Kick-off: laser micromachining workstation with positioning stage

Research laboratories that cut and drill thin metal foils want a complete machine, not a kit of optics. The first one goes to a group whose programme is waiting for it, and its own technician will look after it. We plan five a year.

**Work.** Samples are mostly 50 mm square foils, which must lie flat with nothing clamped over their faces. Some are blocks up to 10 mm thick and 1 kg. We need a working field at least 45 mm square, 10 mm/s, steps of 0.5 µm or finer, and return to a point within 5 µm. The operator must see the working point live on a screen.

**What it must house.** A pulsed, water-cooled laser head, 10 W at 1,064 nm, 530 mm long and 13 kg; its supply and a computer, each a 19-inch unit of 4 U (IEC 60297); and a recirculating cooler 360 × 440 × 510 mm.

**Site.** A laser room at 18 to 25 °C, with one 230 V, 16 A socket and compressed air at 6 bar. The machine may take up 2.4 m by 2.0 m of floor wherever its movable parts stand, 2.0 m of height and 400 kg. It must come in through a 900 mm door, in sections if need be.

**People.** Operators stand or use a high stool. Screens and keyboard must move out of the way of the sample, and the keyboard's support must carry a hand leaning on it with 150 N.

**Safety.** IEC 60825-1 applies. Staff wear goggles, so the sample may be open to the room. Opening the housing or pressing a stop must end emission and motion, and nothing may restart by itself. No beam may be reachable while the laser is on standby.

**Maker.** A small machine builder with its own sheet-metal and machine shop. No piece may wait for a mould or die of its own, and two fitters assemble each machine.

The designer's answer:

**A still beam over a moving sample**

The first choice is what moves. A scanning mirror pair is fast, but 10 mm/s doesn't need it. To reach 22.5 mm off centre at 15 degrees, its lens needs a focal length of about 22.5/0.26 = 86 mm. With a still beam I can use a 56 mm objective, and the spot shrinks in the same ratio. A still beam also lets the camera look down through that objective, so the picture always shows the point being cut. A camera set at an angle would lose that point whenever the sample's thickness changes. So the beam stands still and two crossed slides carry the sample.

The laser could lie on the table beside the stage, but then its water, its umbilical and 530 mm of housing crowd the operator. I put it in a cabinet. Two cabinets side by side with a table come to about 2.9 m, over the limit, so I stack two cases, each 1,100 mm wide: laser above, supplies below. The beam leaves the left side at 1,195 mm and runs over a 720 mm wide table.

**Half a micrometre a step**

A 200-step motor driven in sixteenths gives 3,200 steps a turn. A screw of 5 mm lead would then step 1.6 µm; 1 mm lead gives 0.31 µm. I take an 8 × 1 mm ball screw with a preloaded nut. At 10 mm/s it turns at 600 rpm, where the motor at 0.4 A gives about 0.06 N m. That is 2π × 0.06/0.001, less losses, or some 330 N at the nut. Level slides with a 1 kg sample need only friction and cable drag, so I rate the drive at 100 N. If it stalls it pushes about 590 N, within the nut's 800 N and the thrust bearings' 2 kN. The axes lie level, so I leave out brakes.

Returning to a point depends on lost motion. The screw is held by a matched, preloaded angular contact pair at the motor's end and floats at the other. Each guide rail lies against a shoulder, and both shoulders are milled in one clamping. I fit no encoder, so the 5 µm has to be proved by measurement.

The two slides are the same unit, 72 mm high. Limit switches trip at 25 mm each way, and steel pins stop the carriage at 26 mm. Dowels square each layer to the one below. On top, a chuck draws the foil down through a 20 mm cross: about 137 mm² at 0.8 bar is 11 N. Three pins place the foil. Slide bodies, carriage and chuck are milled from 6061 aluminium.

**Expander, bench and head**

The beam passes a shutter, an iris and a five-times expander (lenses of −50 and 250 mm, 200 mm apart). The shutter stands on the bench's base; iris and lenses ride on 16 mm stainless rods, 400 mm long, three in all. A fourth rod would close the upper front corner, where hands reach the lenses. About 2.5 kg on three rods with clamped ends sags some 4 µm (FL³/192EI), so I go no thicker.

A dichroic mirror in the head turns the beam down and lets the camera's light through. Focus is by hand on an M36 × 1.5 thread, 4.2 µm a degree, from 2 mm under the chuck's face to 12 mm over it. In focus, the protective glass stays about 40 mm off the work. Barrel and head are both aluminium, so I hard anodise the barrel and turn it 0.07 mm under size to keep it from galling.

**Keeping laser and bench on one line**

The laser stands on a 900 × 400 × 20 mm aluminium bed on four posts. Set on the decks alone, it would rest on two 2 mm sheets. Between their flanges these have 2 × 656 × 2³/12 = 875 mm⁴, against 780,000 mm⁴ for two 80 × 40 × 2 mm steel tubes set on edge. So two tubes run from wall to wall under the posts. The laser sits behind the rear post line, and the rear tube takes about 31 kg of the load; it sags about 0.05 mm, which alignment removes. Two struts tie the tubes to the optics support on the table. I estimate the bed's first mode near 48 Hz, against the fan's 23 Hz; a tap test must confirm it.

The table is 45 mm slotted aluminium profile, sawn, drilled and tapped. A welded frame would need machining after welding. The cabinet is 1.5 and 2 mm steel sheet, laser-cut, folded, welded and powder coated. Neither needs a tool of its own.

The whole machine draws about 8.3 A, or 1.9 kW, and nearly all of it ends as heat in the cabinet. For a 10 K rise that takes 1,900/(1.2 × 1,005 × 10) = 0.16 m³/s. A 300 mm roof fan pulls air through two filters and four openings in the deck. A hood keeps that air off the mirrors and the beam.

**What the beam may not reach**

Between cabinet and shutter the beam would lie bare. A black tube closes that stretch, with 1.5 mm left at the cabinet and 0.5 mm at the shutter. Four door switches, one more at each screwed-on back, two stop buttons and a socket for the room's door contact feed a two-channel safety relay. It opens the laser's interlock, drops the contactor of the diode stage, cuts motor power and lets the shutter fall shut. Resetting the relay doesn't restart the job; that takes a new start from the computer.

Without switches at the backs, taking out eight screws would open the laser's housing with the beam on. A back lies flat on the case's flanges, which leaves no room there for a switch and its 20.5 mm magnet. So the switch hangs on a folded bracket, welded under the top of each case, with its face 22.5 mm inside the back.

**A desk that swings aside**

The table has no room for a keyboard, so one front leg rises to 1,420 mm as a post. It carries two swinging arms, one for the camera's screen and one for the console. Acetal pads under disc springs hold the settings.

The console's swivel is pressed with 1,400 N and can tip about an edge 22.5 mm away, so it resists 31 N m. A 150 N hand in the middle of the keyboard tray brings 22 N m, and the console's own weight about 6 more. At the tray's front corner the hand alone brings 52 N m. That beats the preload, so the discs give and the console dips, by 1 degree at most before they go flat. Stiffer springs would make it hard to swing, so the dip stays open until the buyer says if it will do; otherwise the swivel needs a wider pad and plate, and a plate as wide under the console's 45 mm beam. The same corner load, 0.91 m from the arm's pivot, puts about 190 N m with the console's weight on the single M8 screw at the arm's root, some 8.5 kN. That joint gets a load test.

**Going together**

The cases are welded and coated, then stacked with four M8 bolts. Bed, laser and hood go in from behind. The table is built with stage and optics support, then bolted to the cabinet and strutted to the tubes. Supplies, rod bench, head, doors, arms and cables follow. Motor plugs have four pins and limit-switch plugs five, so neither fits the other's socket. Stage cables lie loose on the table. That is simple to service but needs care when loading, so before release they must get clips on the table plate, which the model lacks.

**Against the memo**

- Field: met, 50 × 50 mm between limit switches.
- Speed: met, 10 mm/s with some 330 N at the nut for the rated 100 N.
- Step: 0.31 µm as commanded; whether the carriage follows each single microstep against friction is to be tested.
- Return within 5 µm: to be tested.
- 1 kg sample: the load is met. At 25 mm off centre it shifts only about 5 N between rails 46 mm apart, and each guide carries 2.55 kN. The seat isn't shown: 1 kg of steel 10 mm thick is 113 mm square, and the chuck is 76 mm wide. I need the blocks' sizes from the buyer; the chuck may have to grow.
- 10 mm blocks: met, focus reaches 12 mm.
- Flat foils: to be tested. Only the middle is sucked down, so thin edges may lift; if they do, the chuck needs grooves further out. Cutting through also marks the chuck, which comes off with four screws.
- Live view: to be tested. The camera looks through the objective, but the machine has no lamp of its own, so the picture depends on the room's light. If that is too weak, the head must get a lamp.
- Laser, cooler and two 4 U units: met, all stand inside the cabinet.
- Screens and keyboard out of the way: met, each arm swings through 120 degrees. The keyboard tray is 0.9 m high, for standing or a high stool.
- Moulds and dies: met, no piece made here needs one.
- Two fitters: to be tested. The hardest lift is the upper case, about 50 kg before its doors and back go on. At 25 kg each, for a bulky box that goes 0.96 m up, that is too much by hand, so a lifting table must raise it.
- Floor: met. It is 1.85 m wide, or at most 2.15 m with the console hard left, and at most 1.8 m deep.
- Height: met, 1.80 m over the beacon.
- Mass: I budgeted 300 kg; the pieces add up to an estimated 345 kg. Under 400 kg, to be weighed.
- Door: met. The cabinet is about 715 mm deep and the table 630 mm.
- Socket: met, 8.3 A of 16 A.
- Compressed air: met, the ejector is made for 6 bar.
- Room temperature: to be tested at 25 °C.
- 150 N on the keyboard: carried in the middle, with a dip at the corner; to be tested.
- Safety: doors, backs, stops, restart and standby are met by design for the 1,064 nm beam, to be proved at commissioning. A red pilot beam under 1 mW stays on with the doors open, for setting the mirrors. Strictly that misses the target too, so I ask the buyer whether it may stay. The relay leaves mains live behind the two backs, so they may come off only with the main switch locked off. The fan's plate on the roof misses the target: taking out its four screws opens the laser's housing, and no switch there ends emission. Before release it must get a switch in the doors' chain, with the magnet on the fan's ring, which the model doesn't have yet; until then plate and fan, too, may come off only with the main switch locked off. The same holds for the two inlet filters: four screws each open a 224 mm hole in the lower back, which must get a fixed steel grid. The open bench makes this a class 4 machine, so it depends on the room's door contact and on goggles. Neither saves a hand from a burn, so here the target is missed: before release the bench must get a cover with a switch in the doors' chain; the open sample still keeps the machine in class 4. For that class IEC 60825-1 wants labels at the aperture and on the panels that open the laser's housing; the model has them on one door only, so the rest must be added. How the lenses are set with the cover off and the shutter shut has to be worked out. The model doesn't have this cover yet.

design.py (build123d, millimetres) builds the pieces and their assembly, and ends with product, the parts list, where each made piece names the folder of its shop programs. Its other words: bodies: what moves as one, the first standing still; joins: how the copies of a body hold; joints: a tree, each at 0 in the pose drawn; stops: copies that meet at the end of a range; loops: pins that close a linkage; couples: gears, screws, belts and cables; cables: drawn only; order: each copy with the way it comes from, and how far; show: about six seconds of the product at work; carries: the load of its use; yearly: how many are made in a year; spec: the ratings, loads, sizes and flows of such a product; drives: what moves each axis; tools: tool points with their payload. Part 1 of 5:

FILE: design.py
"""Laser micromachining workstation: cabinet, profile table, crossed ball-screw stage, rod bench, bending head and console."""

import math
from functools import cache

from build123d import *


UP, DOWN, LEFT, RIGHT, FRONT, BACK = (0, 0, 1), (0, 0, -1), (-1, 0, 0), (1, 0, 0), (0, -1, 0), (0, 1, 0)
LOW = (Align.CENTER, Align.CENTER, Align.MIN)
HIGH = (Align.CENTER, Align.CENTER, Align.MAX)
CUT = Mode.SUBTRACT

# Threads and screws
LENS_THREAD, TUBE_THREAD, OPTIC_THREAD = 26, 32, 36
C_MOUNT = 25.4  # C-mount, 1 inch x 32
PITCH = {3: 0.5, 4: 0.7, 5: 0.8, 6: 1, 8: 1.25, 12: 1.75, 16: 1, 20: 1.5, 22: 1, C_MOUNT: 0.794, LENS_THREAD: 0.75, TUBE_THREAD: 1, OPTIC_THREAD: 1.5}
CLEAR = {3: 3.4, 4: 4.5, 5: 5.5, 6: 6.6, 8: 9, 12: 13.5}
COUNTERBORE = {3: 6, 4: 8, 5: 10, 6: 11, 8: 14}
CAP_HEAD = {3: (5.5, 2.5), 4: (7, 3), 5: (8.5, 4), 6: (10, 5), 8: (13, 6)}  # ISO 4762: head, key
BUTTON_HEAD = {3: (5.7, 2), 4: (7.6, 2.5), 5: (9.5, 3), 6: (10.5, 4), 8: (14, 5)}  # ISO 7380: head, key
TAPPING_PILOT, WASHER_T, SPRING_WASHER_T = 3.3, 4, 1.2
DOWEL_GRIP = 0.02  # seats of pressed dowels are reamed so much under size
LOCATOR_D, SMALL_DOWEL_D, LOCATOR_SUNK, CLOSE_FIT = 4, 3, 10, 0.1  # dowels, and the play of keys and pilots
LOCATOR_SEAT, SMALL_DOWEL_SEAT = LOCATOR_D - DOWEL_GRIP, SMALL_DOWEL_D - DOWEL_GRIP
LOCATOR_SLIP, SMALL_DOWEL_SLIP = LOCATOR_D + 0.01, SMALL_DOWEL_D + 0.01  # reamed H7
LOCATOR_SLOT_L, LOCATOR_SLOT_W, LOCATOR_SLOT_DEEP = 6, LOCATOR_D + 0.03, 7  # for the second dowel of a pair
DISC_D, DISC_BORE, DISC_T, DISC_FITTED = 16, 8.2, 0.9, 1.07  # DIN 2093 A 16 is 1.25 high when free, and presses with 700 N as fitted
LEAD_IN, SMALL_EDGE = 0.5, 0.3

# Cabinet: two welded cases, one on the other
CAB_W, CASE_FRONT, CASE_BACK = 1100, 22, 678
CASE_D, CASE_MID, CAB_MID = CASE_BACK - CASE_FRONT, (CASE_BACK + CASE_FRONT) / 2, CAB_W / 2
PLINTH, LOWER_H, UPPER_H = 80, 880, 740
DECK_Z = PLINTH + LOWER_H
SKIN, PAN_T, SIDE_FLANGE, PAN_FLANGE = 1.5, 2, 45, 40
MULLION_W, MULLION_D, SPLICE_W, SPLICE_L = 40, 15, 30, 60
DOOR_EDGE, DOOR_GAP, DOOR_D = 2, 6, 18
DOOR_W = CAB_MID - DOOR_EDGE - DOOR_GAP / 2
HINGE_X, HINGE_Y, HINGE_END, HINGE_FOOT, HINGE_SCREW, DOOR_SWING = 10, 9, 110, 18, 12, 90
HANDLE_X, HANDLE_W, HANDLE_H, SPINDLE_UP, HANDLE_SCREWS = CAB_MID - 45, 36, 168, 64, (-30, -125)
CAM_Y, CAM_T, CAM_W, CAM_REACH = CASE_FRONT + MULLION_D + 0.2, 5, 34, 36
CAM_LAND, CAM_SKEW, CAM_RAMP = 7, 60, 10  # the ramp draws the door in by 4 mm over 47 degrees
STAY_X, STAY_Y, STAY_Z, STAY_W, STAY_T, STAY_PIN, STAY_PLAY = (135, 272), 40, 51, 20, 3, 8, 0.2  # pins on door and case
STAY_REACH = math.dist((STAY_X[1], STAY_Y), (HINGE_X + STAY_Y - HINGE_Y, HINGE_Y + HINGE_X - STAY_X[0]))
STAY_BRACKET_W, STAY_BRACKET_T = 40, 4
POCKET_AT, POCKET_SCREWS = (248, 355), (376, 196)
SWITCH_X, SWITCH_DROP, SWITCH_SCREW, MAGNET_DROP, MAGNET_SCREW, MAGNET_GAP = 102, 30, 14, 68, 8, 2
BACK_SWITCH_AT, BACK_SWITCH_DROP, BACK_MAGNET_DROP = (350, CASE_BACK - CASE_FRONT + SKIN), 56, 94  # x, y of the bracket's face
SWITCH_BRACKET_W, SWITCH_BRACKET_D, SWITCH_BRACKET_H = 50, 25, 62
FRAME_TUBE, FRAME_HINGE, FRAME_EDGE = 15, 35, 9  # the frame in each door
FRAME_W = CAB_MID - FRAME_EDGE - FRAME_HINGE
GASKET_W, GASKET_T = 8, 8  # squeezed to 5.5 between frame and case
STRIP_W, STRIP_L = 14, 620  # on the right door, under the left door's rim
WINDOW_Y, WINDOW_Z = (95, 590), (90, 692)
RECESS_D, RECESS_Y, RECESS_Z = 95, (78.5, 631.5), (45, 698.5)
EAR, EAR_HOLE, EAR_Z = 28, 17, (100, 600)  # the recess hangs by four ears on studs
BACK_SCREW_X, BACK_SCREW_Z = 22, 22
VENT_AT, VENT_D, FAN_FLANGE, FAN_SCREWS = (902, 385), 300, 340, 322
VENT_PLATE_W, VENT_PLATE_D = 364, 612
VENT_STUD, VENT_STUD_HOLE = (1000, 110), 40
BEACON_AT, BEACON_D, BEACON_BASE, BEACON_LENS, BEACON_CAP = (106, CASE_MID), 70, 25, 60, 15
PANEL_HOLE = 22.3  # IEC 60947-5-1 control hole
STOP_AT = (130, 66)  # emergency stop under the window
MAIN_SWITCH_AT, MAIN_SWITCH_W, MAIN_SWITCH_SCREWS = (300, 760), 43, 36  # in the right wall: y, z
INTERLOCK_AT, SOCKET_HOLE = (130, 850), 16.2  # IEC 60825-1 remote interlock connector, in the right wall: y, z
GROMMET_HOLE, SMALL_GROMMET_HOLE = 50, 16
STUD_FLANGE, STUD_HOLE, STUD_DROP, WALL_STUD_Y, DOOR_STUD_X = 1, 7.5, 220, 58, 110  # weld studs M6
WALL_GROMMETS = [(110, 700), (380, 760)]  # y, z
DECK_GROMMETS = [(620, 80), (620, 620)]
AIR_HOLE, AIR_HOLES = 130, [(x, CASE_MID + s * 235) for x in (725, 935) for s in (-1, 1)]  # as much area as the fan has
CASE_BOLTS = [(x, y) for x in (130, 1045) for y in (75, 625)]
PLINTH_W, PLINTH_H, PLINTH_WALL, PLINTH_L, PLINTH_Y, FOOT_SPAN = 60, 40, 3, 1090, (100, 600), 980
FILTERS, FILTER_HOLE, FILTER_SCREWS = [(290, 300), (810, 300)], 224, 238
GLAND_AT = (560, 760)  # mains inlet in the right wall: y, z
MAINS_PLUG_AT, AIR_PLUG_AT = (900, 760, 18.5), (200, 740, 8)  # on the floor behind
BUFFER_Z = 28
SIGNS = {"lower left door": [("Voltage sign", 278, 480)], "lower right door": [("Voltage sign", 832, 500)],
         "upper left door": [("Notice", 350, 532)], "upper right door": [("Laser sign", 778, 364), ("Laser plate", 858, 376)]}

RACK_X, RACK_Y, RACK_U, RACK_W, RACK_HOLES = 287.5, 150, 44.45, 482.6, 465  # IEC 60297 rack, 19 inch
RACK_OPENING, RACK_STEP, RACK_SQUARE, RACK_RAIL_W = 451, 15.875, 9.5, 32  # IEC 60297: three square holes in each unit
RACK_Z, RACK_DEPTH, REAR_SOCKETS = PLINTH + LOWER_H / 2, 420, [(x, 0) for x in range(-175, 176, 50)]
SUPPLY_ROWS, COMPUTER_ROWS, PLATE_ROWS = (-9, -6), (-5, -2), (0, 7)
CHANNEL_X = 585  # the free way between rack and cooler
CLINCH_HOLE, STANDOFF_HOLE, STANDOFF_L = 8.7, 4.2, 12
PLATE_H, DIN_Z, DIN_L, DIN_SCREWS, EARTH_AT = 354, 95, 400, (-190, 0, 190), (200, -60)
DIN_UNITS = {"Isolator": (182, 36, 70), "Mains filter": (139, 45, 75), "Contactor": (92, 45, 85), "Safety relay": (45, 45, 110),
             "Supply 24 V": (-5, 50, 110), "Supply 12 V": (-52, 40, 110), "Terminal row": (-119, 90, 48), "Fuse row": (-181, 30, 48)}  # x, width, depth
BOARD_L, BOARD_W, BOARD_T, BOARD_HOLES, BOARD_AT = 150, 100, 1.6, (140, 90), (-90, -75)
BOARD_PORTS = {"y motor": -52, "y limits": -34, "x motor": -16, "x limits": 2, "shutter": 18, "ready": 30, "gate": 42, "supply": 56}  # x along the top edge
PORT_Y, USB_AT = 44, (74, -18)
COOLER_AT, COOLER_SIZE, COOLER_FEET, COOLER_LUG, TRAY_SIZE = (810, CASE_MID), (360, 440, 480), (300, 472), 4, (420, 520, 22)
BED_X, BED_Y, BED_T, BEAM_OVER_BED, BED_GRID = (97, 997), (180, 580), 20, 75, 25
BED_POST_X, BED_POST_D, BED_BEAM_W, BED_BEAM_H, BED_BEAM_WALL, BEAM_END_T = (170, 930), 40, 40, 80, 2, 4
BED_BEAM_L, STRUT_OVER_BEAM = CAB_W - 2 * (SKIN + PAN_T + BEAM_END_T), 20
STRUT_Z = DECK_Z - PAN_T - BED_BEAM_H / 2 + STRUT_OVER_BEAM
LASER_X, LASER_Y, LASER_L, LASER_NOSE, LASER_FEET = 475, 465, 520, 10, [(x, y) for x in (50, 475) for y in (-100, 100)]
MIRROR_X, ATTENUATOR_X, DUMP_Y, MIRROR_TILT, YOKE, YOKE_ROOM = 250, 375, 390, 3, 29, 21
PORT_D, PORT_SEAL_GAP, HOOD_Y, HOOD_H = 20, 2.8, (250, 530), 110
HOOD_X, HOOD_PILLARS = (RECESS_D + PORT_SEAL_GAP, LASER_X - LASER_NOSE - PORT_SEAL_GAP), [(x, sum(HOOD_Y) / 2) for x in (200, 425)]

# Slotted profile 45 x 45, slot 8, core for M8
P, P_RADIUS, SLOT_W, SLOT_LIP, SLOT_DEEP, SLOT_ROOM, SLOT_WALL, CORE_D, VOID = 45, 3, 8.2, 4.5, 12.2, 24, 8, 6.8, 6.5
HALF = P / 2
VOID_AT = HALF - 2 - VOID / 2
SLOT_FLOOR = HALF - SLOT_DEEP
END_THREAD, CAP_T, CUBE_FLOOR = 22, 3, 7

# Table
TABLE_LEFT, TABLE_RIGHT, TABLE_D, TABLE_Z, LEG_Z, POST_Z = -725, -5, 630, 880, 35, 1420
LEFT_X, RIGHT_X, FRONT_Y, REAR_Y, RAIL_Z = TABLE_LEFT + HALF, TABLE_RIGHT - HALF, HALF, TABLE_D - HALF, TABLE_Z - HALF
LONG_RAIL, SHORT_RAIL = TABLE_RIGHT - TABLE_LEFT - 2 * P, TABLE_D - 2 * P
LOW_RAIL_Z, SIDE_RAIL_Z = 115, 95
CROSS_X = (-332.5, -82.5)
TABLE_PLATE_T, TABLE_PLATE_BOLTS = 10, (-580, -370, -160)
TIE_Y, TIE_Z = (220, 480), 780  # bolts to the cabinet
TIE_GUSSET_Y = 400
EJECTOR_Z, VALVE_Z, VALVE_KNOB = 560, 925, (0, -33, 82)

# Beam line and its support
BEAM_Y, BEAM_Z, HEAD_X = TABLE_D / 2, 1195, -481
SUPPORT_LEG, SUPPORT_D, SUPPORT_LEG_Y = 105, 300, 107.5
SUPPORT_RAIL_Y = SUPPORT_D / 2 - HALF
SUPPORT_Z = TABLE_Z + SUPPORT_LEG + HALF
BEARER_X, GUSSET, GUSSET_T, GUSSET_HOLE = (-227.5, -105), 38, 5, HALF
BENCH_X, BENCH_W, BENCH_T, BENCH_TOP, BENCH_CORNER, BENCH_SCREW_Y = -342, 170, 12, 60, 14, 45
BENCH_Z = SUPPORT_Z + HALF + P
BEAM_OVER_BENCH = BEAM_Z - BENCH_Z - BENCH_T
ROD_D, ROD_L, ROD_Y, ROD_LOW, ROD_HIGH, ROD_SEAT = 16, 400, 68, -66, 42, 16.03
RODS = [(-ROD_Y, ROD_LOW), (ROD_Y, ROD_LOW), (ROD_Y, ROD_HIGH)]
BENCH_L = ROD_L + 2 * BENCH_T
HOLDER_X, IRIS_HOLDER_X, HOLDER_RIM, HOLDER_FRONT = (-168, -150), -85, 16, -56
SEAL_W, SEAL_T = 8, 4
SHUTTER_AT, SHUTTER_POST, SOLENOID_AT, BLADE_SWING = (0, -34), 65, (-24, 0, 50), 30
SHUTTER_BEAM = (-SHUTTER_AT[1], BEAM_OVER_BENCH - SHUTTER_POST)
TUBE_D, TUBE_BORE, TUBE_SCREWS, TUBE_SET, TUBE_PILOT = 64, 40, 54, 24, 46
EXPANDER_SCREWS = [((0, 26, 96), BACK), ((24.5, 0, 77), RIGHT)]  # one locks the lens cell, one shuts the purge hole

# Head
HEAD_W, HEAD_UNDER, HEAD_OVER, HEAD_CAP_T, HEAD_CAP_SCREWS = 65, 91, 29, 10, 51
BARREL_D, BARREL_Z, FOCUS_RANGE, STOP_SCREW_Z, LOCK_SCREW_Z = 40, -160, (-2, 12), -55, -85  # the focus, over the face of the chuck
BARREL_BORE_L, BARREL_THREAD_L, SIGHT_D, VIEW_D, TOMMY_HOLE, PLUG_DOWEL_SUNK = 42, 27, 22, 14, 5, 7
BARREL_PLAY = 0.07  # off the barrel's guide and thread (6e), with room for 25 um of hard anodising
PLUG_D, PLUG_FLANGE, PLUG_FLANGE_T, PLUG_SCREWS = 32, 50, 10, 41
MIRROR_D, MIRROR_T, MIRROR_WAY = 25.4, 3, (0, -1, 1)  # 1 inch optic
LENS_D, LENS_BORE, LENS_EDGE, LENS_SEAT, FIT = 25, 25.25, 5, 12, 0.04
CAMERA_SIZE, CAMERA_LOCK_Z, CAMERA_Z, CAMERA_TIE_AT = (56, 50, 113), 55, BEAM_Z + 105, (-423, 337, 1380)
TUBE_L = BENCH_X - HEAD_X - HEAD_W / 2

# Turned pieces: (diameter, length) steps from z = 0 upward
OPTIC_STUB = [(OPTIC_THREAD, 6.5), (33.7, 2.5)]
LENS_ROOM = [(LENS_THREAD, LENS_SEAT - 4), (LENS_BORE, 4)]
STUB_L = 9
BEAM_TUBE = [(TUBE_D, TUBE_L), (TUBE_PILOT - FIT, 3)], [(TUBE_BORE, TUBE_L + 3)]
PORT_TUBE_L, PORT_TUBE_BORE = BENCH_X + BENCH_T + ROD_L - SHUTTER_AT[0] - SOLENOID_AT[0] - 0.5, 16  # from the bench's end to the shutter
PORT_TUBE_PILOT = TUBE_PILOT - 0.2  # leaves a bond line of 0.1
PORT_TUBE = [(49, 10), (PORT_TUBE_PILOT, BENCH_T), (25, PORT_TUBE_L)], [(PORT_TUBE_BORE, 10 + BENCH_T + PORT_TUBE_L)]
HEAD_NIPPLE = [*OPTIC_STUB, (TUBE_BORE - FIT, 20), (37, 8), (TUBE_BORE - FIT, 7)], [(26.5, 44)]
FOCUS_BARREL = [(44, 10), (BARREL_D - BARREL_PLAY, 81), (28, FOCUS_RANGE[1] - FOCUS_RANGE[0] + 4), (33.7, 2.5), (OPTIC_THREAD, 14)], [*LENS_ROOM, (SIGHT_D, 113.5)]
NOSE_RING = [(38, 5), (24.5, 2), (LENS_THREAD, 5.5)], [(25.2, 2), (20, 10.5)]
CAMERA_TUBE = [(TUBE_THREAD, 6.5), (30, 2.5), (38, 36), (48, 22)], [*LENS_ROOM, (SIGHT_D, 37), (30, 18)]
CAMERA_NOSE = [(30 - FIT, 16), (44, 8), (24, 1.6), (C_MOUNT, 2.9)], [(19, 28.5)]
EXPANDER_TUBE = [*OPTIC_STUB, (50, 72), (54, 22)], [(28, 90), (34.5, 2.5), (OPTIC_THREAD, 10.5)]
LENS_CELL = [*OPTIC_STUB, (44, 50)], [(SIGHT_D, 47), *LENS_ROOM[::-1]]
MIRROR_PLUG = [(PLUG_FLANGE, PLUG_FLANGE_T), (PLUG_D - FIT, 45)], []
SCREW_SPACER = [(8.5, 11)], [(6.1, 11)]
BED_POST_L = BEAM_Z - BEAM_OVER_BED - BED_T - DECK_Z - PAN_T
BED_POST = [(BED_POST_D, BED_POST_L)], []
POST_TAP, ROD_TAP, KNOB_TAP = (8, 20), (6, 12), (6, 10)  # thread, depth
BENCH_ROD = [(ROD_D, ROD_L)], []

# Slide, the same for X and Y: x along the travel, the motor at +x
SLIDE_L, SLIDE_W, BASE_H, END_T, END_H, SLIDE_H = 220, 76, 26, 10, 57, 72
CARRIAGE_L, CARRIAGE_T, CHUCK_T, MOUNT, MOUNT_SHIFT = 150, 12, 10, 65, 25
TRAVEL = 26  # to the stop pins; the limit switches trip 1 mm before
CHANNEL_W, CHANNEL_Z, SCREW_Z, SCREW_LEAD = 26, 13, 36, 1
RAIL_Y, RAIL_L, RAIL_PITCH, RAIL_H, GUIDE_H, GUIDE_HOLES = 23, 100, 20, 6.5, 10, (16, 15)  # miniature profile rail 9
RAIL_W, GUIDE_W, RAIL_SHOULDER, GUIDE_LAND, END_PILOT, LOCATOR_SPAN = 9, 20, 1.5, 3, 3, 60  # datums
SADDLE_L, SADDLE_W, SADDLE_LOW, WING_T, NECK_W, NECK_KEY, NECK_SCREWS = 42, 68, 22, 7.5, 24, 1, (28, 13)
NUT_SEAT, NUT_PCD, NUT_FLANGE_T, MOTOR_PILOT = 14, 21, 4, 22
BEARING_D, BEARING_W, SHOULDER_X, THREAD_L = 15, 5, 57, 168
THRUST_D, THRUST_W, THRUST_SHOULDER = 17, 6, 14  # angular contact bearing 706
HOUSING_X, HOUSING_T, HOUSING_W, HOUSING_H, HOUSING_SCREW, RETAINER_SCREW, RETAINER_T = 55, 14, 50, 22, 19.5, 9, 5
STOP_PIN_D, STOP_PIN_Y, SENSOR_X, FLAG_W, FLAG_H = 5, 31, 66, 22, 9
END_SCREWS, COVER_SCREW_Y, SOCKET_X, SOCKET_Z, LEAD_HOLE_Y = [(-28, 12), (28, 12)], 26, (-96, 96), 41, 29
COUPLING_X = SHOULDER_X + 30
Y_SLIDE = Pos(HEAD_X, BEAM_Y, TABLE_Z - P) * Rot(0, 0, -90)
CHUCK_TOP = TABLE_Z - P + 2 * SLIDE_H + CHUCK_T
STOP_PIN_SEAT = STOP_PIN_D - DOWEL_GRIP
BEARING_NIP = 0.6  # the outer rings stand proud by more than the pair's width tolerance, so that the retainer clamps them
SUCTION_L, SUCTION_W, VACUUM_PORT = 20, 4, (MOUNT_SHIFT, SLIDE_W / 2, CHUCK_T / 2)
SAMPLE_W = 50

# Arms and console
BRACKET_T, BRACKET_WALL, BRACKET_H, BRACKET_HOLES, PIVOT_OUT, PIVOT_H, FRICTION_T, BUSH_D = 8, 9, 60, (22, 48), 42, 80, 3, 15
BUSH_FOOT, BUSH_SEAT, BUSH_FLATS, KEYED_WASHER_T = 13, 10, 12, 3
BUSH_RUN = FRICTION_T + BRACKET_T + KEYED_WASHER_T - 0.4
PIVOT_BUSH = [(BUSH_FOOT + 0.03, BUSH_SEAT), (BUSH_D - 0.06, BUSH_RUN)], [(8.3, BUSH_SEAT + BUSH_RUN)]
UPPER_CLIP, LOWER_CLIP, CLIP_LIFT = 196, 380, 2.2
LEVER_ANGLE = -70  # from its arm
ARM_SWING, LIMIT_R, DOWEL_D, PIVOT_HOLE, KEY_Z = 120, 15, 8, 8.3, 18.4
DOWEL_SEAT, LIMIT_SUNK, KEY_SUNK = DOWEL_D - DOWEL_GRIP, 12, 10
LIMIT_PINS, KEY_PINS = [(s * LIMIT_R, 0) for s in (-1, 1)], [(0, s * KEY_Z) for s in (-1, 1)]
UPPER_ARM_Z, UPPER_ARM_ANGLE, UPPER_REACH, UPPER_RISER, UPPER_TILT = 1314, -63, 295, 116, -3
LOWER_ARM_Z, LOWER_ARM_ANGLE, LOWER_REACH = 824, -102.5, 560
CONSOLE_ANGLE, CONSOLE_SWING, SWIVEL_T, SWIVEL_SCREW = -70, 30, 6, 48
SWIVEL_BUSH_D, SWIVEL_FLANGE_T, SWIVEL_ROOM, THRUST_WASHER_T = 10, 1, 17, 1.6
SWIVEL_SEAT = SWIVEL_BUSH_D - DOWEL_GRIP
CONSOLE_BEAM_Y, COLUMN_Y, COLUMN_L, PIVOT_NUT_L, LOWER_TILT = (-158, 70), 46, 180, 26, 17
TRAY_T, KEY_TRAY_W, KEY_TRAY_Y, KEY_TRAY_SCREWS = 5, 496, (-242, -45), (-70, -138)
MOUSE_TRAY_X, MOUSE_TRAY_Y, TRAY_GAP = (20, 278), (-417, -162), 20
TRAY_HANGERS = [(x, y) for x in (40, 230) for y in (-228, -182)]
TILT_AXIS_Z, TILT_PLATE, SCREEN_UP, TILT_RANGE, MONITOR_T = 35, 32, 57, (-10, 25), 40
APRON_T, APRON_SCREWS = 5, [(0, -16), (0, -44)]
STATION_SIZE, STATION_LID, STATION_WALL, STATION_BUTTON = (106, 68, 53), 18, 2.5, 22  # stop and reset, left of the lower screen
SHELF_Y, SHELF_Z, SHELF_D, SHELF_H, SHELF_T, SHELF_SCREWS = COLUMN_Y + HALF, 170, 80, 58, 3, [(0, -18), (0, -48)]
STATION_AT = (-253, SHELF_D - STATION_SIZE[1] / 2 - 2)  # on the shelf
VESA = 100  # VESA MIS-D 100
UPPER_CASE, UPPER_PICTURE, LOWER_CASE, LOWER_PICTURE = (388, 314), (342, 274), (396, 294), (304, 228)
KEYBOARD_SIZE, KEY_PITCH, MAT_SIZE = (468, 166), 19.05, (245, 178, 3)
KEYBOARD_AT, MAT_AT, MOUSE_AT, MOUSE_ANGLE = (6, -157), (143, -325), (88, -336), 80


def grid(dx, dy, x=0, y=0):
    """The corners of a rectangle about x, y."""
    return [(x + i * dx / 2, y + j * dy / 2) for i in (-1, 1) for j in (-1, 1)]


def polar(r, angle):
    return r * math.cos(math.radians(angle)), r * math.sin(math.radians(angle))


def circle_of(d, angles=(45, 135, 225, 315)):
    return [polar(d / 2, a) for a in angles]


def on_x(x, points):
    return [(x, y, z) for y, z in points]


def on_y(y, points):
    return [(x, y, z) for x, z in points]


def on_z(z, points):
    return [(x, y, z) for x, y in points]


def facing(point, way, x_way=None):
    """The place at a point whose z axis looks along way."""
    return Plane(point, x_way or (RIGHT if abs(way[0]) < 0.5 else BACK), way).location


def length_of(steps):
    return sum(length for _, length in steps[0])


# Hole patterns that two pieces share
STOP_PINS = grid(SADDLE_L + 2 * TRAVEL + STOP_PIN_D, 2 * STOP_PIN_Y)
NUT_HOLES = [(y, SCREW_Z + z) for z, y in circle_of(NUT_PCD, (30, 150, 210, 330))]
FLAG_HOLES = [(y, z) for y, z in NUT_HOLES if z < SCREW_Z]
RAIL_HOLES = [(k * RAIL_PITCH, s * RAIL_Y) for s in (-1, 1) for k in range(-2, 3)]
WING_HOLES = [p for s in (-1, 1) for p in grid(*GUIDE_HOLES, 0, s * RAIL_Y)]
MOTOR_HOLES = grid(31, 31, 0, SCREW_Z)  # NEMA 17
HOUSING_HOLES = [(HOUSING_X + HOUSING_T / 2, s * HOUSING_SCREW) for s in (-1, 1)]
RETAINER_HOLES = grid(2 * RETAINER_SCREW, 2 * RETAINER_SCREW, 0, SCREW_Z)
COVER_HOLES = grid(SLIDE_L + END_T, 2 * COVER_SCREW_Y)
BASE_HOLES = grid(MOUNT, MOUNT, MOUNT_SHIFT)
BASE_DOWELS, CARRIAGE_DOWELS = [(MOUNT_SHIFT + s * LOCATOR_SPAN / 2, 0) for s in (-1, 1)], [(0, s * LOCATOR_SPAN / 2) for s in (-1, 1)]
SAMPLE_STOP = (SAMPLE_W + SMALL_DOWEL_D) / 2
SAMPLE_PINS = [(MOUNT_SHIFT - SAMPLE_STOP, s * 9) for s in (-1, 1)] + [(MOUNT_SHIFT + 18, SAMPLE_STOP)]
TUBE_DOWEL, PLUG_DOWEL = [(0, -TUBE_SCREWS / 2)], [(0, -PLUG_SCREWS / 2)]
BED_BEAM_Y = [BEAM_Y + s * SUPPORT_LEG_Y for s in (-1, 1)]
BED_POSTS = [(x, y) for x in BED_POST_X for y in BED_BEAM_Y]
TIE_GUSSET_HOLE = (TIE_GUSSET_Y, SIDE_RAIL_Z + HALF + GUSSET_HOLE)
POCKET_HOLES = grid(*POCKET_SCREWS, *POCKET_AT)
MAIN_SWITCH_HOLES = grid(MAIN_SWITCH_SCREWS, MAIN_SWITCH_SCREWS)
STATION_HOLES = grid(STATION_SIZE[0] - 12, STATION_SIZE[1] - 12)
BEARER_HOLES = [(x - BENCH_X, s * BENCH_SCREW_Y) for x in BEARER_X for s in (-1, 1)]
END_PLATE_HOLES = grid(BENCH_L - BENCH_T, 2 * BENCH_SCREW_Y, BENCH_L / 2)
VENT_PLATE_HOLES = grid(VENT_PLATE_W - 30, VENT_PLATE_D - 130, VENT_AT[0], CASE_MID)
TRAY_STUDS = grid(COOLER_FEET[0], TRAY_SIZE[1] + 2 * EAR_HOLE, *COOLER_AT)
FILTER_HOLES = [p for centre in FILTERS for p in grid(FILTER_SCREWS, FILTER_SCREWS, *centre)]
SWITCH_HOLES = [CAB_MID + s * SWITCH_X + k * SWITCH_SCREW for s in (-1, 1) for k in (-1, 1)]
BOARD_POSTS = grid(*BOARD_HOLES) + [(8.5, 26), (8.5, -BOARD_HOLES[1] / 2)]
BED_HOLES = [(MIRROR_X + i * BED_GRID, BEAM_Y + j * BED_GRID) for i in range(-2, 8) for j in range(-2, 9)]


def back_holes(height):
    return [(x, z) for x in (BACK_SCREW_X, CAB_W - BACK_SCREW_X) for z in (70, height / 2, height - 70)] + [(CAB_MID, BACK_SCREW_Z), (CAB_MID, height - BACK_SCREW_Z)]


def terminal_at(unit, k, row):
    """A rail unit's terminal k in its upper (1) or lower (-1) row."""
    _, width, depth = DIN_UNITS[unit]
    return (k - (width // 10 - 1) / 2) * 9, 15 - depth, 35 * row


def board_posts(y):
    return [(BOARD_AT[0] + x, y, BOARD_AT[1] + z) for x, z in BOARD_POSTS]


def rack_holes(rows):
    """IEC 60297 panel holes: 101.6 apart on 4 U."""
    return grid(RACK_HOLES, (rows[1] - rows[0]) * RACK_U - 2 * RACK_STEP)


# Features, used inside BuildPart


def block(xs, ys, zs, mode=Mode.ADD):
    with Locations((sum(xs) / 2, sum(ys) / 2, sum(zs) / 2)):
        Box(abs(xs[1] - xs[0]), abs(ys[1] - ys[0]), abs(zs[1] - zs[0]), mode=mode)


def boss(d, length, points=((0, 0, 0),), way=UP):
    with Locations(*[facing(p, way) for p in points]):
        Cylinder(d / 2, length, align=LOW)


def drill(d, depth, points=((0, 0, 0),), way=UP):
    """Holes from a face that looks along way."""
    with Locations(*[facing(p, way) for p in points]):
        Cylinder(d / 2, depth, align=HIGH, mode=CUT)


def tap(d, depth, points=((0, 0, 0),), way=UP):
    """Blind threads, with the core drilled three pitches deeper."""
    drill(round(d - PITCH[d] + 0.01, 1), depth + 3 * PITCH[d], points, way)
    drill(d, depth, points, way)


def counterbore(d, depth, sink, points, way=UP):
    drill(CLEAR[d], depth, points, way)
    drill(COUNTERBORE[d], sink, points, way)


def countersink(d, depth, points):
    with Locations(*points):
        CounterSinkHole(CLEAR[d] / 2, 1.12 * d, depth, 90)


def seat(d, depth, point, way=UP):
    """A fitted bore with a lead-in."""
    drill(d, depth, [point], way)
    with Locations(facing(point, way)):
        Cone(d / 2, d / 2 + LEAD_IN, LEAD_IN, align=HIGH, mode=CUT)


def dowel_seats(depth, points, way=UP, d=DOWEL_SEAT):
    """Blind reamed holes, drilled 1 deeper."""
    drill(round(d - 0.2, 1), depth + 1, points, way)
    for point in points:
        seat(d, depth, point, way)


def locator_seats(depth, pair):
    """In an underside, a reamed hole for one dowel and a blind slot in line with it for the other."""
    hole, far = map(Vector, pair)
    seat(LOCATOR_SLIP, depth, hole, DOWN)
    with BuildSketch(Plane(far, far - hole, UP)) as slot:
        SlotOverall(LOCATOR_SLOT_L, LOCATOR_SLOT_W)
    extrude(slot.sketch, LOCATOR_SLOT_DEEP, mode=CUT)


def slab(place, width, height, radius, thick, mode=Mode.ADD):
    """A rounded rectangle extruded from a place."""
    with BuildSketch(Plane(place)) as outline:
        RectangleRounded(width, height, radius)
    extrude(outline.sketch, thick, mode=mode)


def hexagon(flats, z, height, mode=Mode.ADD):
    with BuildSketch(Plane.XY.offset(z)) as outline:
        RegularPolygon(flats / 2, 6, major_radius=False)
    extrude(outline.sketch, height, mode=mode)


def limit_groove(place, radius, start, swing, pin, depth):
    """The arc in which a limit pin runs from start through swing degrees."""
    play = 0.25
    short = math.degrees(play / radius)
    with BuildSketch(Plane(place)) as arc:
        with BuildLine(mode=Mode.PRIVATE) as middle:
            CenterArc((0, 0), radius, start + short, swing - 2 * short)
        SlotArc(middle.wire(), pin + 2 * play)
    extrude(arc.sketch, depth, dir=-Plane(place).z_dir, mode=CUT)


def folded(place, length, width, t, flanges):
    """A sheet, length x width over all about place, with flanges {edge's angle: (height, length)} bent up at an inside radius of t."""
    bend = 2 * t
    reach = {0: length / 2, 90: width / 2, 180: length / 2, 270: width / 2}
    flat = {edge: out - bend * (edge in flanges) for edge, out in reach.items()}
    with BuildSketch(Plane(place)) as web:
        with Locations(((flat[0] - flat[180]) / 2, (flat[90] - flat[270]) / 2)):
            Rectangle(flat[0] + flat[180], flat[90] + flat[270])
    extrude(web.sketch, t)
    for edge, (height, span) in flanges.items():
        with BuildSketch(Plane(place * Rot(0, 0, edge) * Pos(flat[edge], 0, bend) * Rot(90, 0, 0))) as section:
            Circle(bend)
            Circle(t, mode=CUT)
            Rectangle(bend, bend, align=(Align.MIN, Align.MAX), mode=Mode.INTERSECT)
            with Locations((t, 0)):
                Rectangle(t, height - bend, align=Align.MIN)
        extrude(section.sketch, span / 2, both=True)


def contour(steps, side, edge=LEAD_IN):
    """The (r, z) line of turned steps, outside (1) or inside (-1), with chamfered ends."""
    line, z = [], 0
    for d, length in steps:
        line += [(d / 2, z), (d / 2, z + length)]
        z += length
    first, last = line[0][0], line[-1][0]
    return [(first - side * edge, 0), (first, edge), *line[1:-1], (last, z - edge), (last - side * edge, z)]


def turned(steps, edge=LEAD_IN):
    outside, inside = steps
    bore = contour(inside, -1, edge) if inside else [(0, 0), (0, length_of(steps))]
    with BuildSketch(Plane.XZ) as half:
        Polygon(*contour(outside, 1, edge), *bore[::-1], align=None)
    revolve(half.sketch, Axis.Z)


@cache
def profile_section():
    heel = SLOT_ROOM / 2 - (SLOT_DEEP - SLOT_WALL)
    side = [(HALF, SLOT_W / 2), (HALF - SLOT_LIP, SLOT_W / 2), (HALF - SLOT_LIP, SLOT_ROOM / 2), (HALF - SLOT_WALL, SLOT_ROOM / 2), (SLOT_FLOOR, heel)]
    with BuildSketch(mode=Mode.PRIVATE) as section:
        RectangleRounded(P, P, P_RADIUS)
        with PolarLocations(0, 4):
            Polygon(*side, *[(x, -y) for x, y in side[::-1]], align=None, mode=CUT)
        with Locations(*grid(2 * VOID_AT, 2 * VOID_AT)):
            Rectangle(VOID, VOID, mode=CUT)
        Circle(CORE_D / 2, mode=CUT)
    return section.sketch


def profile(length, tapped=()):
    """A length of profile along z, its core tapped M8 at the ends that look along tapped."""
    extrude(profile_section(), length)
    for way in tapped:
        drill(8, END_THREAD, [(0, 0, length * (way == UP))], way)


def bolt_holes(way, places):
    """Cross holes in a profile for M8 bolts, whose heads sink to the floor of the slot that looks along way."""
    points = [(way[0] * HALF, way[1] * HALF, z) for z in places]
    drill(CLEAR[8], P - SLOT_WALL, points, way)
    drill(COUNTERBORE[8], SLOT_LIP, points, way)


# Cabinet. The origin of a case's pieces is the case's lower left corner, in the plane of the doors


def case_side(height, way):
    """A side wall with its flanges turned toward way."""
    x = CAB_W * (way == LEFT)
    folded(facing((x, CASE_MID, height / 2), way), CASE_D, height, SKIN, {0: (SIDE_FLANGE, height), 180: (SIDE_FLANGE, height)})
    drill(TAPPING_PILOT, SKIN, on_y(CASE_BACK, [p for p in back_holes(height) if abs(p[0] - x) < SIDE_FLANGE]), BACK)
    drill(CLEAR[5], SKIN, [(x + way[0] * (HINGE_X + HINGE_FOOT), CASE_FRONT, z + s * HINGE_SCREW) for z in (HINGE_END, height - HINGE_END) for s in (-1, 1)], FRONT)


def case_pan(way):
    """A floor or roof with its outer face on z = 0 and its flanges turned toward way."""
    across, along = (PAN_FLANGE, CASE_D - 12), (PAN_FLANGE, CAB_W - 2 * SIDE_FLANGE - 1)
    folded(facing((CAB_MID, CASE_MID, 0), way), CAB_W - 2 * SKIN, CASE_D, PAN_T, {0: across, 180: across, 90: along, 270: along})
    drill(TAPPING_PILOT, PAN_T, [(CAB_MID, CASE_BACK, way[2] * BACK_SCREW_Z)], BACK)


def make_lower_left_wall():
    with BuildPart() as wall:
        case_side(LOWER_H, RIGHT)
        drill(GROMMET_HOLE, SKIN, [(0, y, z - PLINTH) for y, z in WALL_GROMMETS], LEFT)
        drill(CLEAR[8], SKIN, [(0, REAR_Y, TIE_Z - PLINTH), *[(0, y, SIDE_RAIL_Z - PLINTH) for y in TIE_Y]], LEFT)
        drill(CLEAR[8], SKIN, [(0, y, STRUT_Z - PLINTH) for y in BED_BEAM_Y], LEFT)
        drill(CLEAR[6], SKIN, [(0, TIE_GUSSET_Y, TIE_GUSSET_HOLE[1] - PLINTH)], LEFT)
    return wall.part


def make_lower_right_wall():
    with BuildPart() as wall:
        case_side(LOWER_H, LEFT)
        drill(20.3, SKIN, [(CAB_W, GLAND_AT[0], GLAND_AT[1] - PLINTH)], RIGHT)  # gland M20
        y, z = MAIN_SWITCH_AT[0], MAIN_SWITCH_AT[1] - PLINTH
        drill(10, SKIN, [(CAB_W, y, z)], RIGHT)
        drill(CLEAR[4], SKIN, [(CAB_W, y + dy, z + dz) for dy, dz in MAIN_SWITCH_HOLES], RIGHT)
        drill(SOCKET_HOLE, SKIN, [(CAB_W, INTERLOCK_AT[0], INTERLOCK_AT[1] - PLINTH)], RIGHT)
    return wall.part


def make_upper_left_wall():
    with BuildPart() as wall:
        case_side(UPPER_H, RIGHT)
        slab(facing((0, sum(WINDOW_Y) / 2, sum(WINDOW_Z) / 2), RIGHT), WINDOW_Y[1] - WINDOW_Y[0], WINDOW_Z[1] - WINDOW_Z[0], 8, SKIN, CUT)
        drill(PANEL_HOLE, SKIN, on_x(0, [STOP_AT]), LEFT)
    return wall.part


def make_upper_right_wall():
    with BuildPart() as wall:
        case_side(UPPER_H, LEFT)
    return wall.part


def make_floor():
    with BuildPart() as floor:
        case_pan(UP)
        drill(CLEAR[8], PAN_T, on_z(0, grid(*COOLER_FEET, *COOLER_AT)), DOWN)
        drill(CLEAR[8], PAN_T, [(SKIN, y, SIDE_RAIL_Z - PLINTH) for y in TIE_Y], LEFT)
    return floor.part


def make_deck():  # the lower case's top and, turned over, the upper case's floor
    with BuildPart() as deck:
        case_pan(DOWN)
        drill(TAPPING_PILOT, PAN_T, [(CAB_MID, CASE_FRONT, -BACK_SCREW_Z)], FRONT)
        drill(CLEAR[4], PAN_T, [(x, CASE_FRONT, -SWITCH_DROP) for x in SWITCH_HOLES], FRONT)
        drill(CLEAR[8], PAN_T, on_z(0, CASE_BOLTS + BED_POSTS + [(x, 2 * CASE_MID - y) for x, y in BED_POSTS]))
        drill(CLEAR[8], PAN_T, [(SKIN, y, STRUT_Z - DECK_Z) for y in BED_BEAM_Y], LEFT)
        drill(GROMMET_HOLE, PAN_T, on_z(0, DECK_GROMMETS))
        for centre in AIR_HOLES:
            slab(Pos(*centre, -PAN_T), AIR_HOLE, AIR_HOLE, 15, PAN_T, CUT)
    return deck.part


def make_roof():
    with BuildPart() as roof:
        case_pan(DOWN)
        drill(CLEAR[4], PAN_T, [(x, CASE_FRONT, -SWITCH_DROP) for x in SWITCH_HOLES], FRONT)
        drill(FAN_FLANGE + 4, PAN_T, [(*VENT_AT, 0)])
        drill(TAPPING_PILOT, PAN_T, on_z(0, VENT_PLATE_HOLES))
        drill(VENT_STUD_HOLE, PAN_T, [(*VENT_STUD, 0)])
        drill(PANEL_HOLE, PAN_T, [(*BEACON_AT, 0)])
    return roof.part


def make_vent_plate():
    with BuildPart() as plate:
        slab(Pos(VENT_AT[0], CASE_MID), VENT_PLATE_W, VENT_PLATE_D, 4, PAN_T)
        drill(VENT_D, PAN_T, [(*VENT_AT, PAN_T)])
        drill(CLEAR[4], PAN_T, on_z(PAN_T, VENT_PLATE_HOLES))
        drill(CLEAR[4], PAN_T, [(VENT_AT[0] + x, VENT_AT[1] + y, PAN_T) for x, y in circle_of(FAN_SCREWS)])
    return plate.part


def make_recess_panel():
    width, height = RECESS_Y[1] - RECESS_Y[0], RECESS_Z[1] - RECESS_Z[0]
    upright, level = (RECESS_D - SKIN, height - 7), (RECESS_D - SKIN, width - 7)
    with BuildPart() as panel:
        folded(facing((RECESS_D, sum(RECESS_Y) / 2, sum(RECESS_Z) / 2), LEFT), width, height, SKIN, {0: upright, 180: upright, 90: level, 270: level})
        drill(PORT_D, SKIN, [(RECESS_D, BEAM_Y, BEAM_Z - DECK_Z)], RIGHT)  # beam port
        drill(SMALL_GROMMET_HOLE, SKIN, [(RECESS_D, *STOP_AT)], RIGHT)
        drill(CLEAR[8], SKIN, [(SKIN + HALF + 1, REAR_Y, RECESS_Z[0])], DOWN)
        drill(CLEAR[8], SKIN, [(SKIN + HALF + 1, RECESS_Y[1], RECESS_Z[1] - 2 - HALF)], BACK)
    return panel.part


def angle_strip(length, height, holes):
    """An upright leg on x = 0, and a foot with holes for studs."""
    folded(Pos(EAR / 2, 0), EAR, length, SKIN, {180: (height, length)})
    drill(STUD_HOLE, SKIN, [(EAR_HOLE, y, SKIN) for y in holes])


def make_recess_ear():
    with BuildPart() as ear:
        angle_strip(EAR, 20, [0])
    return ear.part


def mullion(height):
    span = height - 2 * PAN_FLANGE  # flush with the flanges of floor and top, so that the gaskets bear evenly
    folded(facing((CAB_MID, CASE_FRONT, height / 2), BACK), MULLION_W, span, PAN_T, {0: (MULLION_D, span), 180: (MULLION_D, span)})


def make_lower_mullion():
    with BuildPart() as part:
        mullion(LOWER_H)
    return part.part


def make_upper_mullion():
    with BuildPart() as part:
        mullion(UPPER_H)
    return part.part


def back_panel(height):
    slab(facing((CAB_MID, CASE_BACK, height / 2), BACK), CAB_W - 8, height - 8, 4, SKIN)
    drill(CLEAR[4], SKIN, on_y(CASE_BACK, back_holes(height)), FRONT)
    drill(CLEAR[4], SKIN, [(BACK_SWITCH_AT[0] + k * MAGNET_SCREW, CASE_BACK, height - BACK_MAGNET_DROP) for k in (-1, 1)], FRONT)


def make_lower_back():
    with BuildPart() as back:
        back_panel(LOWER_H)
        for point in on_y(CASE_BACK, FILTERS):
            slab(facing(point, BACK), FILTER_HOLE, FILTER_HOLE, 10, SKIN, CUT)
        drill(TAPPING_PILOT, SKIN, on_y(CASE_BACK, FILTER_HOLES), FRONT)
    return back.part


def make_upper_back():
    with BuildPart() as back:
        back_panel(UPPER_H)
    return back.part


def door(height, side):
    """A door pan left (-1) or right (1) of the middle; the left ones carry the handles."""
    tall = height - DOOR_GAP
    upright, level = (DOOR_D, tall - 6.5), (DOOR_D, DOOR_W - 6.5)
    folded(facing((CAB_MID + side * (DOOR_W + DOOR_GAP) / 2, 0, height / 2), BACK), DOOR_W, tall, SKIN, {0: upright, 180: upright, 90: level, 270: level})
    drill(CLEAR[4], SKIN, [(CAB_MID + side * SWITCH_X + k * MAGNET_SCREW, 0, height - MAGNET_DROP) for k in (-1, 1)], FRONT)
    if side < 0:
        drill(PANEL_HOLE, SKIN, [(HANDLE_X, 0, height / 2 + SPINDLE_UP)], FRONT)
        drill(CLEAR[5], SKIN, [(HANDLE_X, 0, height / 2 + SPINDLE_UP + z) for z in HANDLE_SCREWS], FRONT)


def make_lower_left_door():
    with BuildPart() as part:
        door(LOWER_H, -1)
    return part.part


def make_lower_right_door():
    with BuildPart() as part:
        door(LOWER_H, 1)
    return part.part


def make_upper_left_door():
    with BuildPart() as part:
        door(UPPER_H, -1)
        drill(CLEAR[4], SKIN, on_y(0, POCKET_HOLES), FRONT)
    return part.part


def make_upper_right_door():
    with BuildPart() as part:
        door(UPPER_H, 1)
    return part.part


def make_mullion_splice():
    with BuildPart() as splice:
        slab(Pos(), SPLICE_W, SPLICE_L, 3, PAN_T)
    return splice.part


def box_tube(width, height, wall, length):
    with BuildSketch(Plane.YZ) as section:
        Rectangle(width, height)
        Rectangle(width - 2 * wall, height - 2 * wall, mode=CUT)
    extrude(section.sketch, length / 2, both=True)


def make_door_rail():
    with BuildPart() as rail:
        box_tube(FRAME_TUBE, FRAME_TUBE, SKIN, FRAME_W)
    return rail.part


def make_lower_stile():
    with BuildPart() as stile:
        box_tube(FRAME_TUBE, FRAME_TUBE, SKIN, LOWER_H - 2 * (FRAME_EDGE + FRAME_TUBE))
    return stile.part


def make_upper_stile():
    with BuildPart() as stile:
        box_tube(FRAME_TUBE, FRAME_TUBE, SKIN, UPPER_H - 2 * (FRAME_EDGE + FRAME_TUBE))
    return stile.part


def make_door_strip():
    with BuildPart() as strip:
        slab(Pos(), STRIP_W, STRIP_L, 4, PAN_T)
    return strip.part


def make_latch_cam():
    with BuildPart() as cam:
        with BuildSketch() as outline:
            with Locations((-10, 0)):
                Rectangle(2 * CAM_REACH, CAM_W, align=(Align.MIN, Align.CENTER))
            Circle(CAM_REACH, mode=Mode.INTERSECT)
            fillet([v for v in outline.vertices() if abs(v.Y) > 1], 3)
            Rectangle(8.2, 8.2, mode=CUT)  # on the handle's 8 mm square
        extrude(amount=CAM_T)
        with Locations(Rot(0, 0, CAM_SKEW) * Pos(CAM_LAND, 0, CAM_T) * Rot(0, CAM_RAMP, 0)):  # the ramp, skewed past the hub
            Box(3 * CAM_REACH, 3 * CAM_REACH, CAM_W, align=LOW, mode=CUT)
    return cam.part


def make_door_stay():  # the slot's end stops the open door: 410 N for 100 N at the handle
    hole = STAY_PIN + STAY_PLAY
    start, end = STAY_X[1] - STAY_X[0] - 5, STAY_REACH - STAY_PLAY / 2
    with BuildPart() as stay:
        with BuildSketch():
            SlotCenterPoint((end / 2, 0), (end, 0), STAY_W)
            SlotCenterPoint(((start + end) / 2, 0), (end, 0), hole, mode=CUT)
            Circle(hole / 2, mode=CUT)
        extrude(amount=STAY_T)
    return stay.part


def make_stay_bracket():  # on the door's frame the outer thread takes the pin, on the case's sill the inner one
    depth = STAY_Y - SKIN + STAY_W / 2
    with BuildPart() as bracket:
        folded(facing((0, depth / 2, 0), DOWN), STAY_BRACKET_W, depth, STAY_BRACKET_T, {90: (STAY_Z - FRAME_EDGE - FRAME_TUBE, STAY_BRACKET_W)})
        drill(6, STAY_BRACKET_T, [(0, STAY_Y - y, 0) for y in (SKIN, CASE_FRONT + PAN_T)])
    return bracket.part


def make_switch_bracket():  # holds a back's switch as far inside as its magnet needs, with the screws below the case's flange
    with BuildPart() as bracket:
        folded(facing((0, SWITCH_BRACKET_D / 2, 0), DOWN), SWITCH_BRACKET_W, SWITCH_BRACKET_D, PAN_T, {90: (SWITCH_BRACKET_H, SWITCH_BRACKET_W)})
        drill(CLEAR[4], PAN_T, [(s * SWITCH_SCREW, 0, PAN_T - BACK_SWITCH_DROP) for s in (-1, 1)], FRONT)
    return bracket.part


def make_plinth_rail():
    with BuildPart() as rail:
        box_tube(PLINTH_W, PLINTH_H, PLINTH_WALL, PLINTH_L)
        drill(CLEAR[12], PLINTH_WALL, [(s * FOOT_SPAN / 2, 0, -PLINTH_H / 2) for s in (-1, 1)], DOWN)
    return rail.part


def make_rack_rail():
    span = LOWER_H - 2 * PAN_T
    with BuildPart() as rail:
        folded(facing(((RACK_HOLES - RACK_OPENING - RACK_RAIL_W) / 2, 0, 0), BACK), RACK_RAIL_W, span, PAN_T, {180: (30, span)})
        with Locations(*[(0, PAN_T / 2, k * RACK_U + s * RACK_STEP) for k in range(-9, 10) for s in (-1, 0, 1)]):
            Box(RACK_SQUARE, PAN_T, RACK_SQUARE, mode=CUT)
    return rail.part


def make_electrical_plate():
    with BuildPart() as plate:
        folded(facing((0, 0, 0), FRONT), RACK_W, PLATE_H, PAN_T, {90: (15, RACK_W), 270: (15, RACK_W)})
        drill(CLEAR[6], PAN_T, on_y(0, rack_holes(PLATE_ROWS)), BACK)
        drill(TAPPING_PILOT, PAN_T, [(x, 0, DIN_Z) for x in DIN_SCREWS], BACK)
        drill(STANDOFF_HOLE, PAN_T, board_posts(0), BACK)
        drill(CLINCH_HOLE, PAN_T, on_y(0, [EARTH_AT]), BACK)
    return plate.part


def make_motion_board():
    with BuildPart() as board:
        Box(BOARD_L, BOARD_W, BOARD_T, align=LOW)
        drill(3.2, BOARD_T, on_z(BOARD_T, BOARD_POSTS))
    return board.part


def make_drip_tray():
    length, width, height = TRAY_SIZE
    with BuildPart() as tray:
        folded(Pos(), length, width, SKIN, {0: (height, width), 180: (height, width)})
    return tray.part


def make_tray_end():  # welded tight across each end of the drip tray
    with BuildPart() as end:
        angle_strip(TRAY_SIZE[0], TRAY_SIZE[2] - STUD_FLANGE, [s * COOLER_FEET[0] / 2 for s in (-1, 1)])
    return end.part


def make_bed_beam():  # on two of these the bed's first mode is near 48 Hz, the fan turns at 23
    posts = [(x - CAB_MID, 0) for x in BED_POST_X]
    with BuildPart() as beam:
        box_tube(BED_BEAM_W, BED_BEAM_H, BED_BEAM_WALL, BED_BEAM_L)
        drill(CLEAR[8], BED_BEAM_WALL, on_z(BED_BEAM_H / 2, posts))
        drill(18, BED_BEAM_WALL, on_z(-BED_BEAM_H / 2, posts), DOWN)  # for the post's screw and its driver
    return beam.part

def make_beam_end():
    with BuildPart() as plate:
        slab(facing((0, 0, -PAN_T), RIGHT), BED_BEAM_W, BED_BEAM_H - 2 * PAN_T, 2, BEAM_END_T)
        drill(CLEAR[8], BEAM_END_T, [(0, 0, STRUT_OVER_BEAM)], LEFT)
    return plate.part


def make_bed_post():
    with BuildPart() as post:
        turned(BED_POST)
        tap(*POST_TAP, way=DOWN)
        tap(*POST_TAP, [(0, 0, BED_POST_L)])
    return post.part


def make_optical_bed():  # M6 on a 25 mm grid under the optics
    with BuildPart() as bed:
        slab(Pos(sum(BED_X) / 2, sum(BED_Y) / 2), BED_X[1] - BED_X[0], BED_Y[1] - BED_Y[0], 10, BED_T)
        counterbore(8, BED_T, 9, on_z(BED_T, BED_POSTS))
        tap(6, 14.6, on_z(BED_T, BED_HOLES + [(LASER_X + x, LASER_Y + y) for x, y in LASER_FEET]))
    return bed.part


def make_optics_hood():  # keeps the cooling air off beam, attenuator and mirrors
    length, width, top = HOOD_X[1] - HOOD_X[0], HOOD_Y[1] - HOOD_Y[0], HOOD_H + SKIN
    end, side = (top, width - 6.5), (top, length - 6.5)
    with BuildPart() as hood:
        folded(facing((sum(HOOD_X) / 2, sum(HOOD_Y) / 2, top), DOWN), length, width, SKIN, {0: end, 180: end, 90: side, 270: side})
        drill(PORT_D, SKIN, [(HOOD_X[0], BEAM_Y, BEAM_OVER_BED)], LEFT)
        drill(PORT_D, SKIN, [(HOOD_X[1], LASER_Y, BEAM_OVER_BED)], RIGHT)
        drill(CLEAR[6], SKIN, on_z(top, HOOD_PILLARS))
    return hood.part


def make_port_seal():  # from the hood to the laser's nose and to the beam port
    with BuildPart() as seal:
        boss(PORT_D + 2 * SEAL_W, SEAL_T)
        drill(PORT_D, SEAL_T, way=DOWN)
    return seal.part


def make_window_upright():
    with BuildPart() as bar:
        profile(RECESS_Z[1] - RECESS_Z[0] - SKIN - 2 - P, (UP, DOWN))
    return bar.part


# Table and optics support. A lying profile has its own y upward


def left_leg(outward):
    profile(TABLE_Z - P - LEG_Z, (UP, DOWN))
    bolt_holes(LEFT, [LOW_RAIL_Z - LEG_Z])
    bolt_holes(outward, [SIDE_RAIL_Z - LEG_Z])


def make_front_leg():
    with BuildPart() as bar:
        left_leg(FRONT)
    return bar.part


def make_rear_leg():
    with BuildPart() as bar:
        left_leg(BACK)
    return bar.part


def make_wall_leg():
    with BuildPart() as bar:
        profile(TABLE_Z - LEG_Z, (DOWN,))
        bolt_holes(RIGHT, [LOW_RAIL_Z - LEG_Z, RAIL_Z - LEG_Z])
        bolt_holes(BACK, [SIDE_RAIL_Z - LEG_Z])
        bolt_holes(LEFT, [TIE_Z - LEG_Z])
    return bar.part


def make_console_post():
    with BuildPart() as bar:
        profile(POST_Z - LEG_Z, (DOWN,))
        bolt_holes(RIGHT, [LOW_RAIL_Z - LEG_Z, RAIL_Z - LEG_Z])
        bolt_holes(FRONT, [SIDE_RAIL_Z - LEG_Z])
    return bar.part


def top_rail(outward):
    profile(LONG_RAIL, (UP, DOWN))
    bolt_holes(outward, [x - TABLE_LEFT - P for x in CROSS_X])
    bolt_holes(BACK, [x - TABLE_LEFT - P for x in TABLE_PLATE_BOLTS])


def make_front_rail():
    with BuildPart() as bar:
        top_rail(LEFT)
    return bar.part


def make_rear_rail():
    with BuildPart() as bar:
        top_rail(RIGHT)
    return bar.part


def make_low_rail():
    with BuildPart() as bar:
        profile(LONG_RAIL, (UP, DOWN))
    return bar.part


def make_side_rail():
    with BuildPart() as bar:
        profile(SHORT_RAIL, (UP, DOWN))
    return bar.part


def make_tie_rail():
    with BuildPart() as bar:
        profile(SHORT_RAIL, (UP, DOWN))
        bolt_holes(RIGHT, [y - P for y in TIE_Y])
    return bar.part


def make_cross_rail():
    with BuildPart() as bar:
        profile(SHORT_RAIL, (UP, DOWN))
        bolt_holes(FRONT, [SHORT_RAIL / 2 + s * SUPPORT_LEG_Y for s in (-1, 1)])
    return bar.part


def make_table_plate():
    length = TABLE_RIGHT - TABLE_LEFT - P - 1 - 10
    with BuildPart() as plate:
        with BuildSketch():
            with Locations((TABLE_LEFT + 10 + length / 2, BEAM_Y)):
                Rectangle(length, TABLE_D - 20)
            with Locations((TABLE_LEFT, 0), (TABLE_LEFT, TABLE_D)):
                RectangleRounded(2 * P + 6, 2 * P + 6, 7, mode=CUT)  # round the legs
        extrude(amount=-TABLE_PLATE_T)
        drill(8, TABLE_PLATE_T, [(x, y, 0) for x in TABLE_PLATE_BOLTS for y in (FRONT_Y, REAR_Y)])
        drill(4, TABLE_PLATE_T, [(HEAD_X + y, BEAM_Y - x, 0) for x, y in BASE_HOLES])
        for x, y in BASE_DOWELS:
            seat(LOCATOR_SEAT, TABLE_PLATE_T, (HEAD_X + y, BEAM_Y - x, 0))
    return plate.part


def make_support_leg():
    with BuildPart() as bar:
        profile(SUPPORT_LEG, (UP, DOWN))
    return bar.part


def make_braced_leg():
    with BuildPart() as bar:
        profile(SUPPORT_LEG, (UP, DOWN))
        bolt_holes(LEFT, [STRUT_Z - TABLE_Z])  # a strut ties it to the beam under the laser's bed
    return bar.part


def make_support_head():
    with BuildPart() as bar:
        profile(SUPPORT_D)
        bolt_holes(BACK, [SUPPORT_D / 2 + s * SUPPORT_LEG_Y for s in (-1, 1)])
        bolt_holes(RIGHT, [SUPPORT_D / 2 + s * SUPPORT_RAIL_Y for s in (-1, 1)])
    return bar.part


def make_support_rail():
    with BuildPart() as bar:
        profile(CROSS_X[1] - CROSS_X[0] - P, (UP, DOWN))
    return bar.part


def make_bench_bearer():
    with BuildPart() as bar:
        profile(SUPPORT_D)
    return bar.part
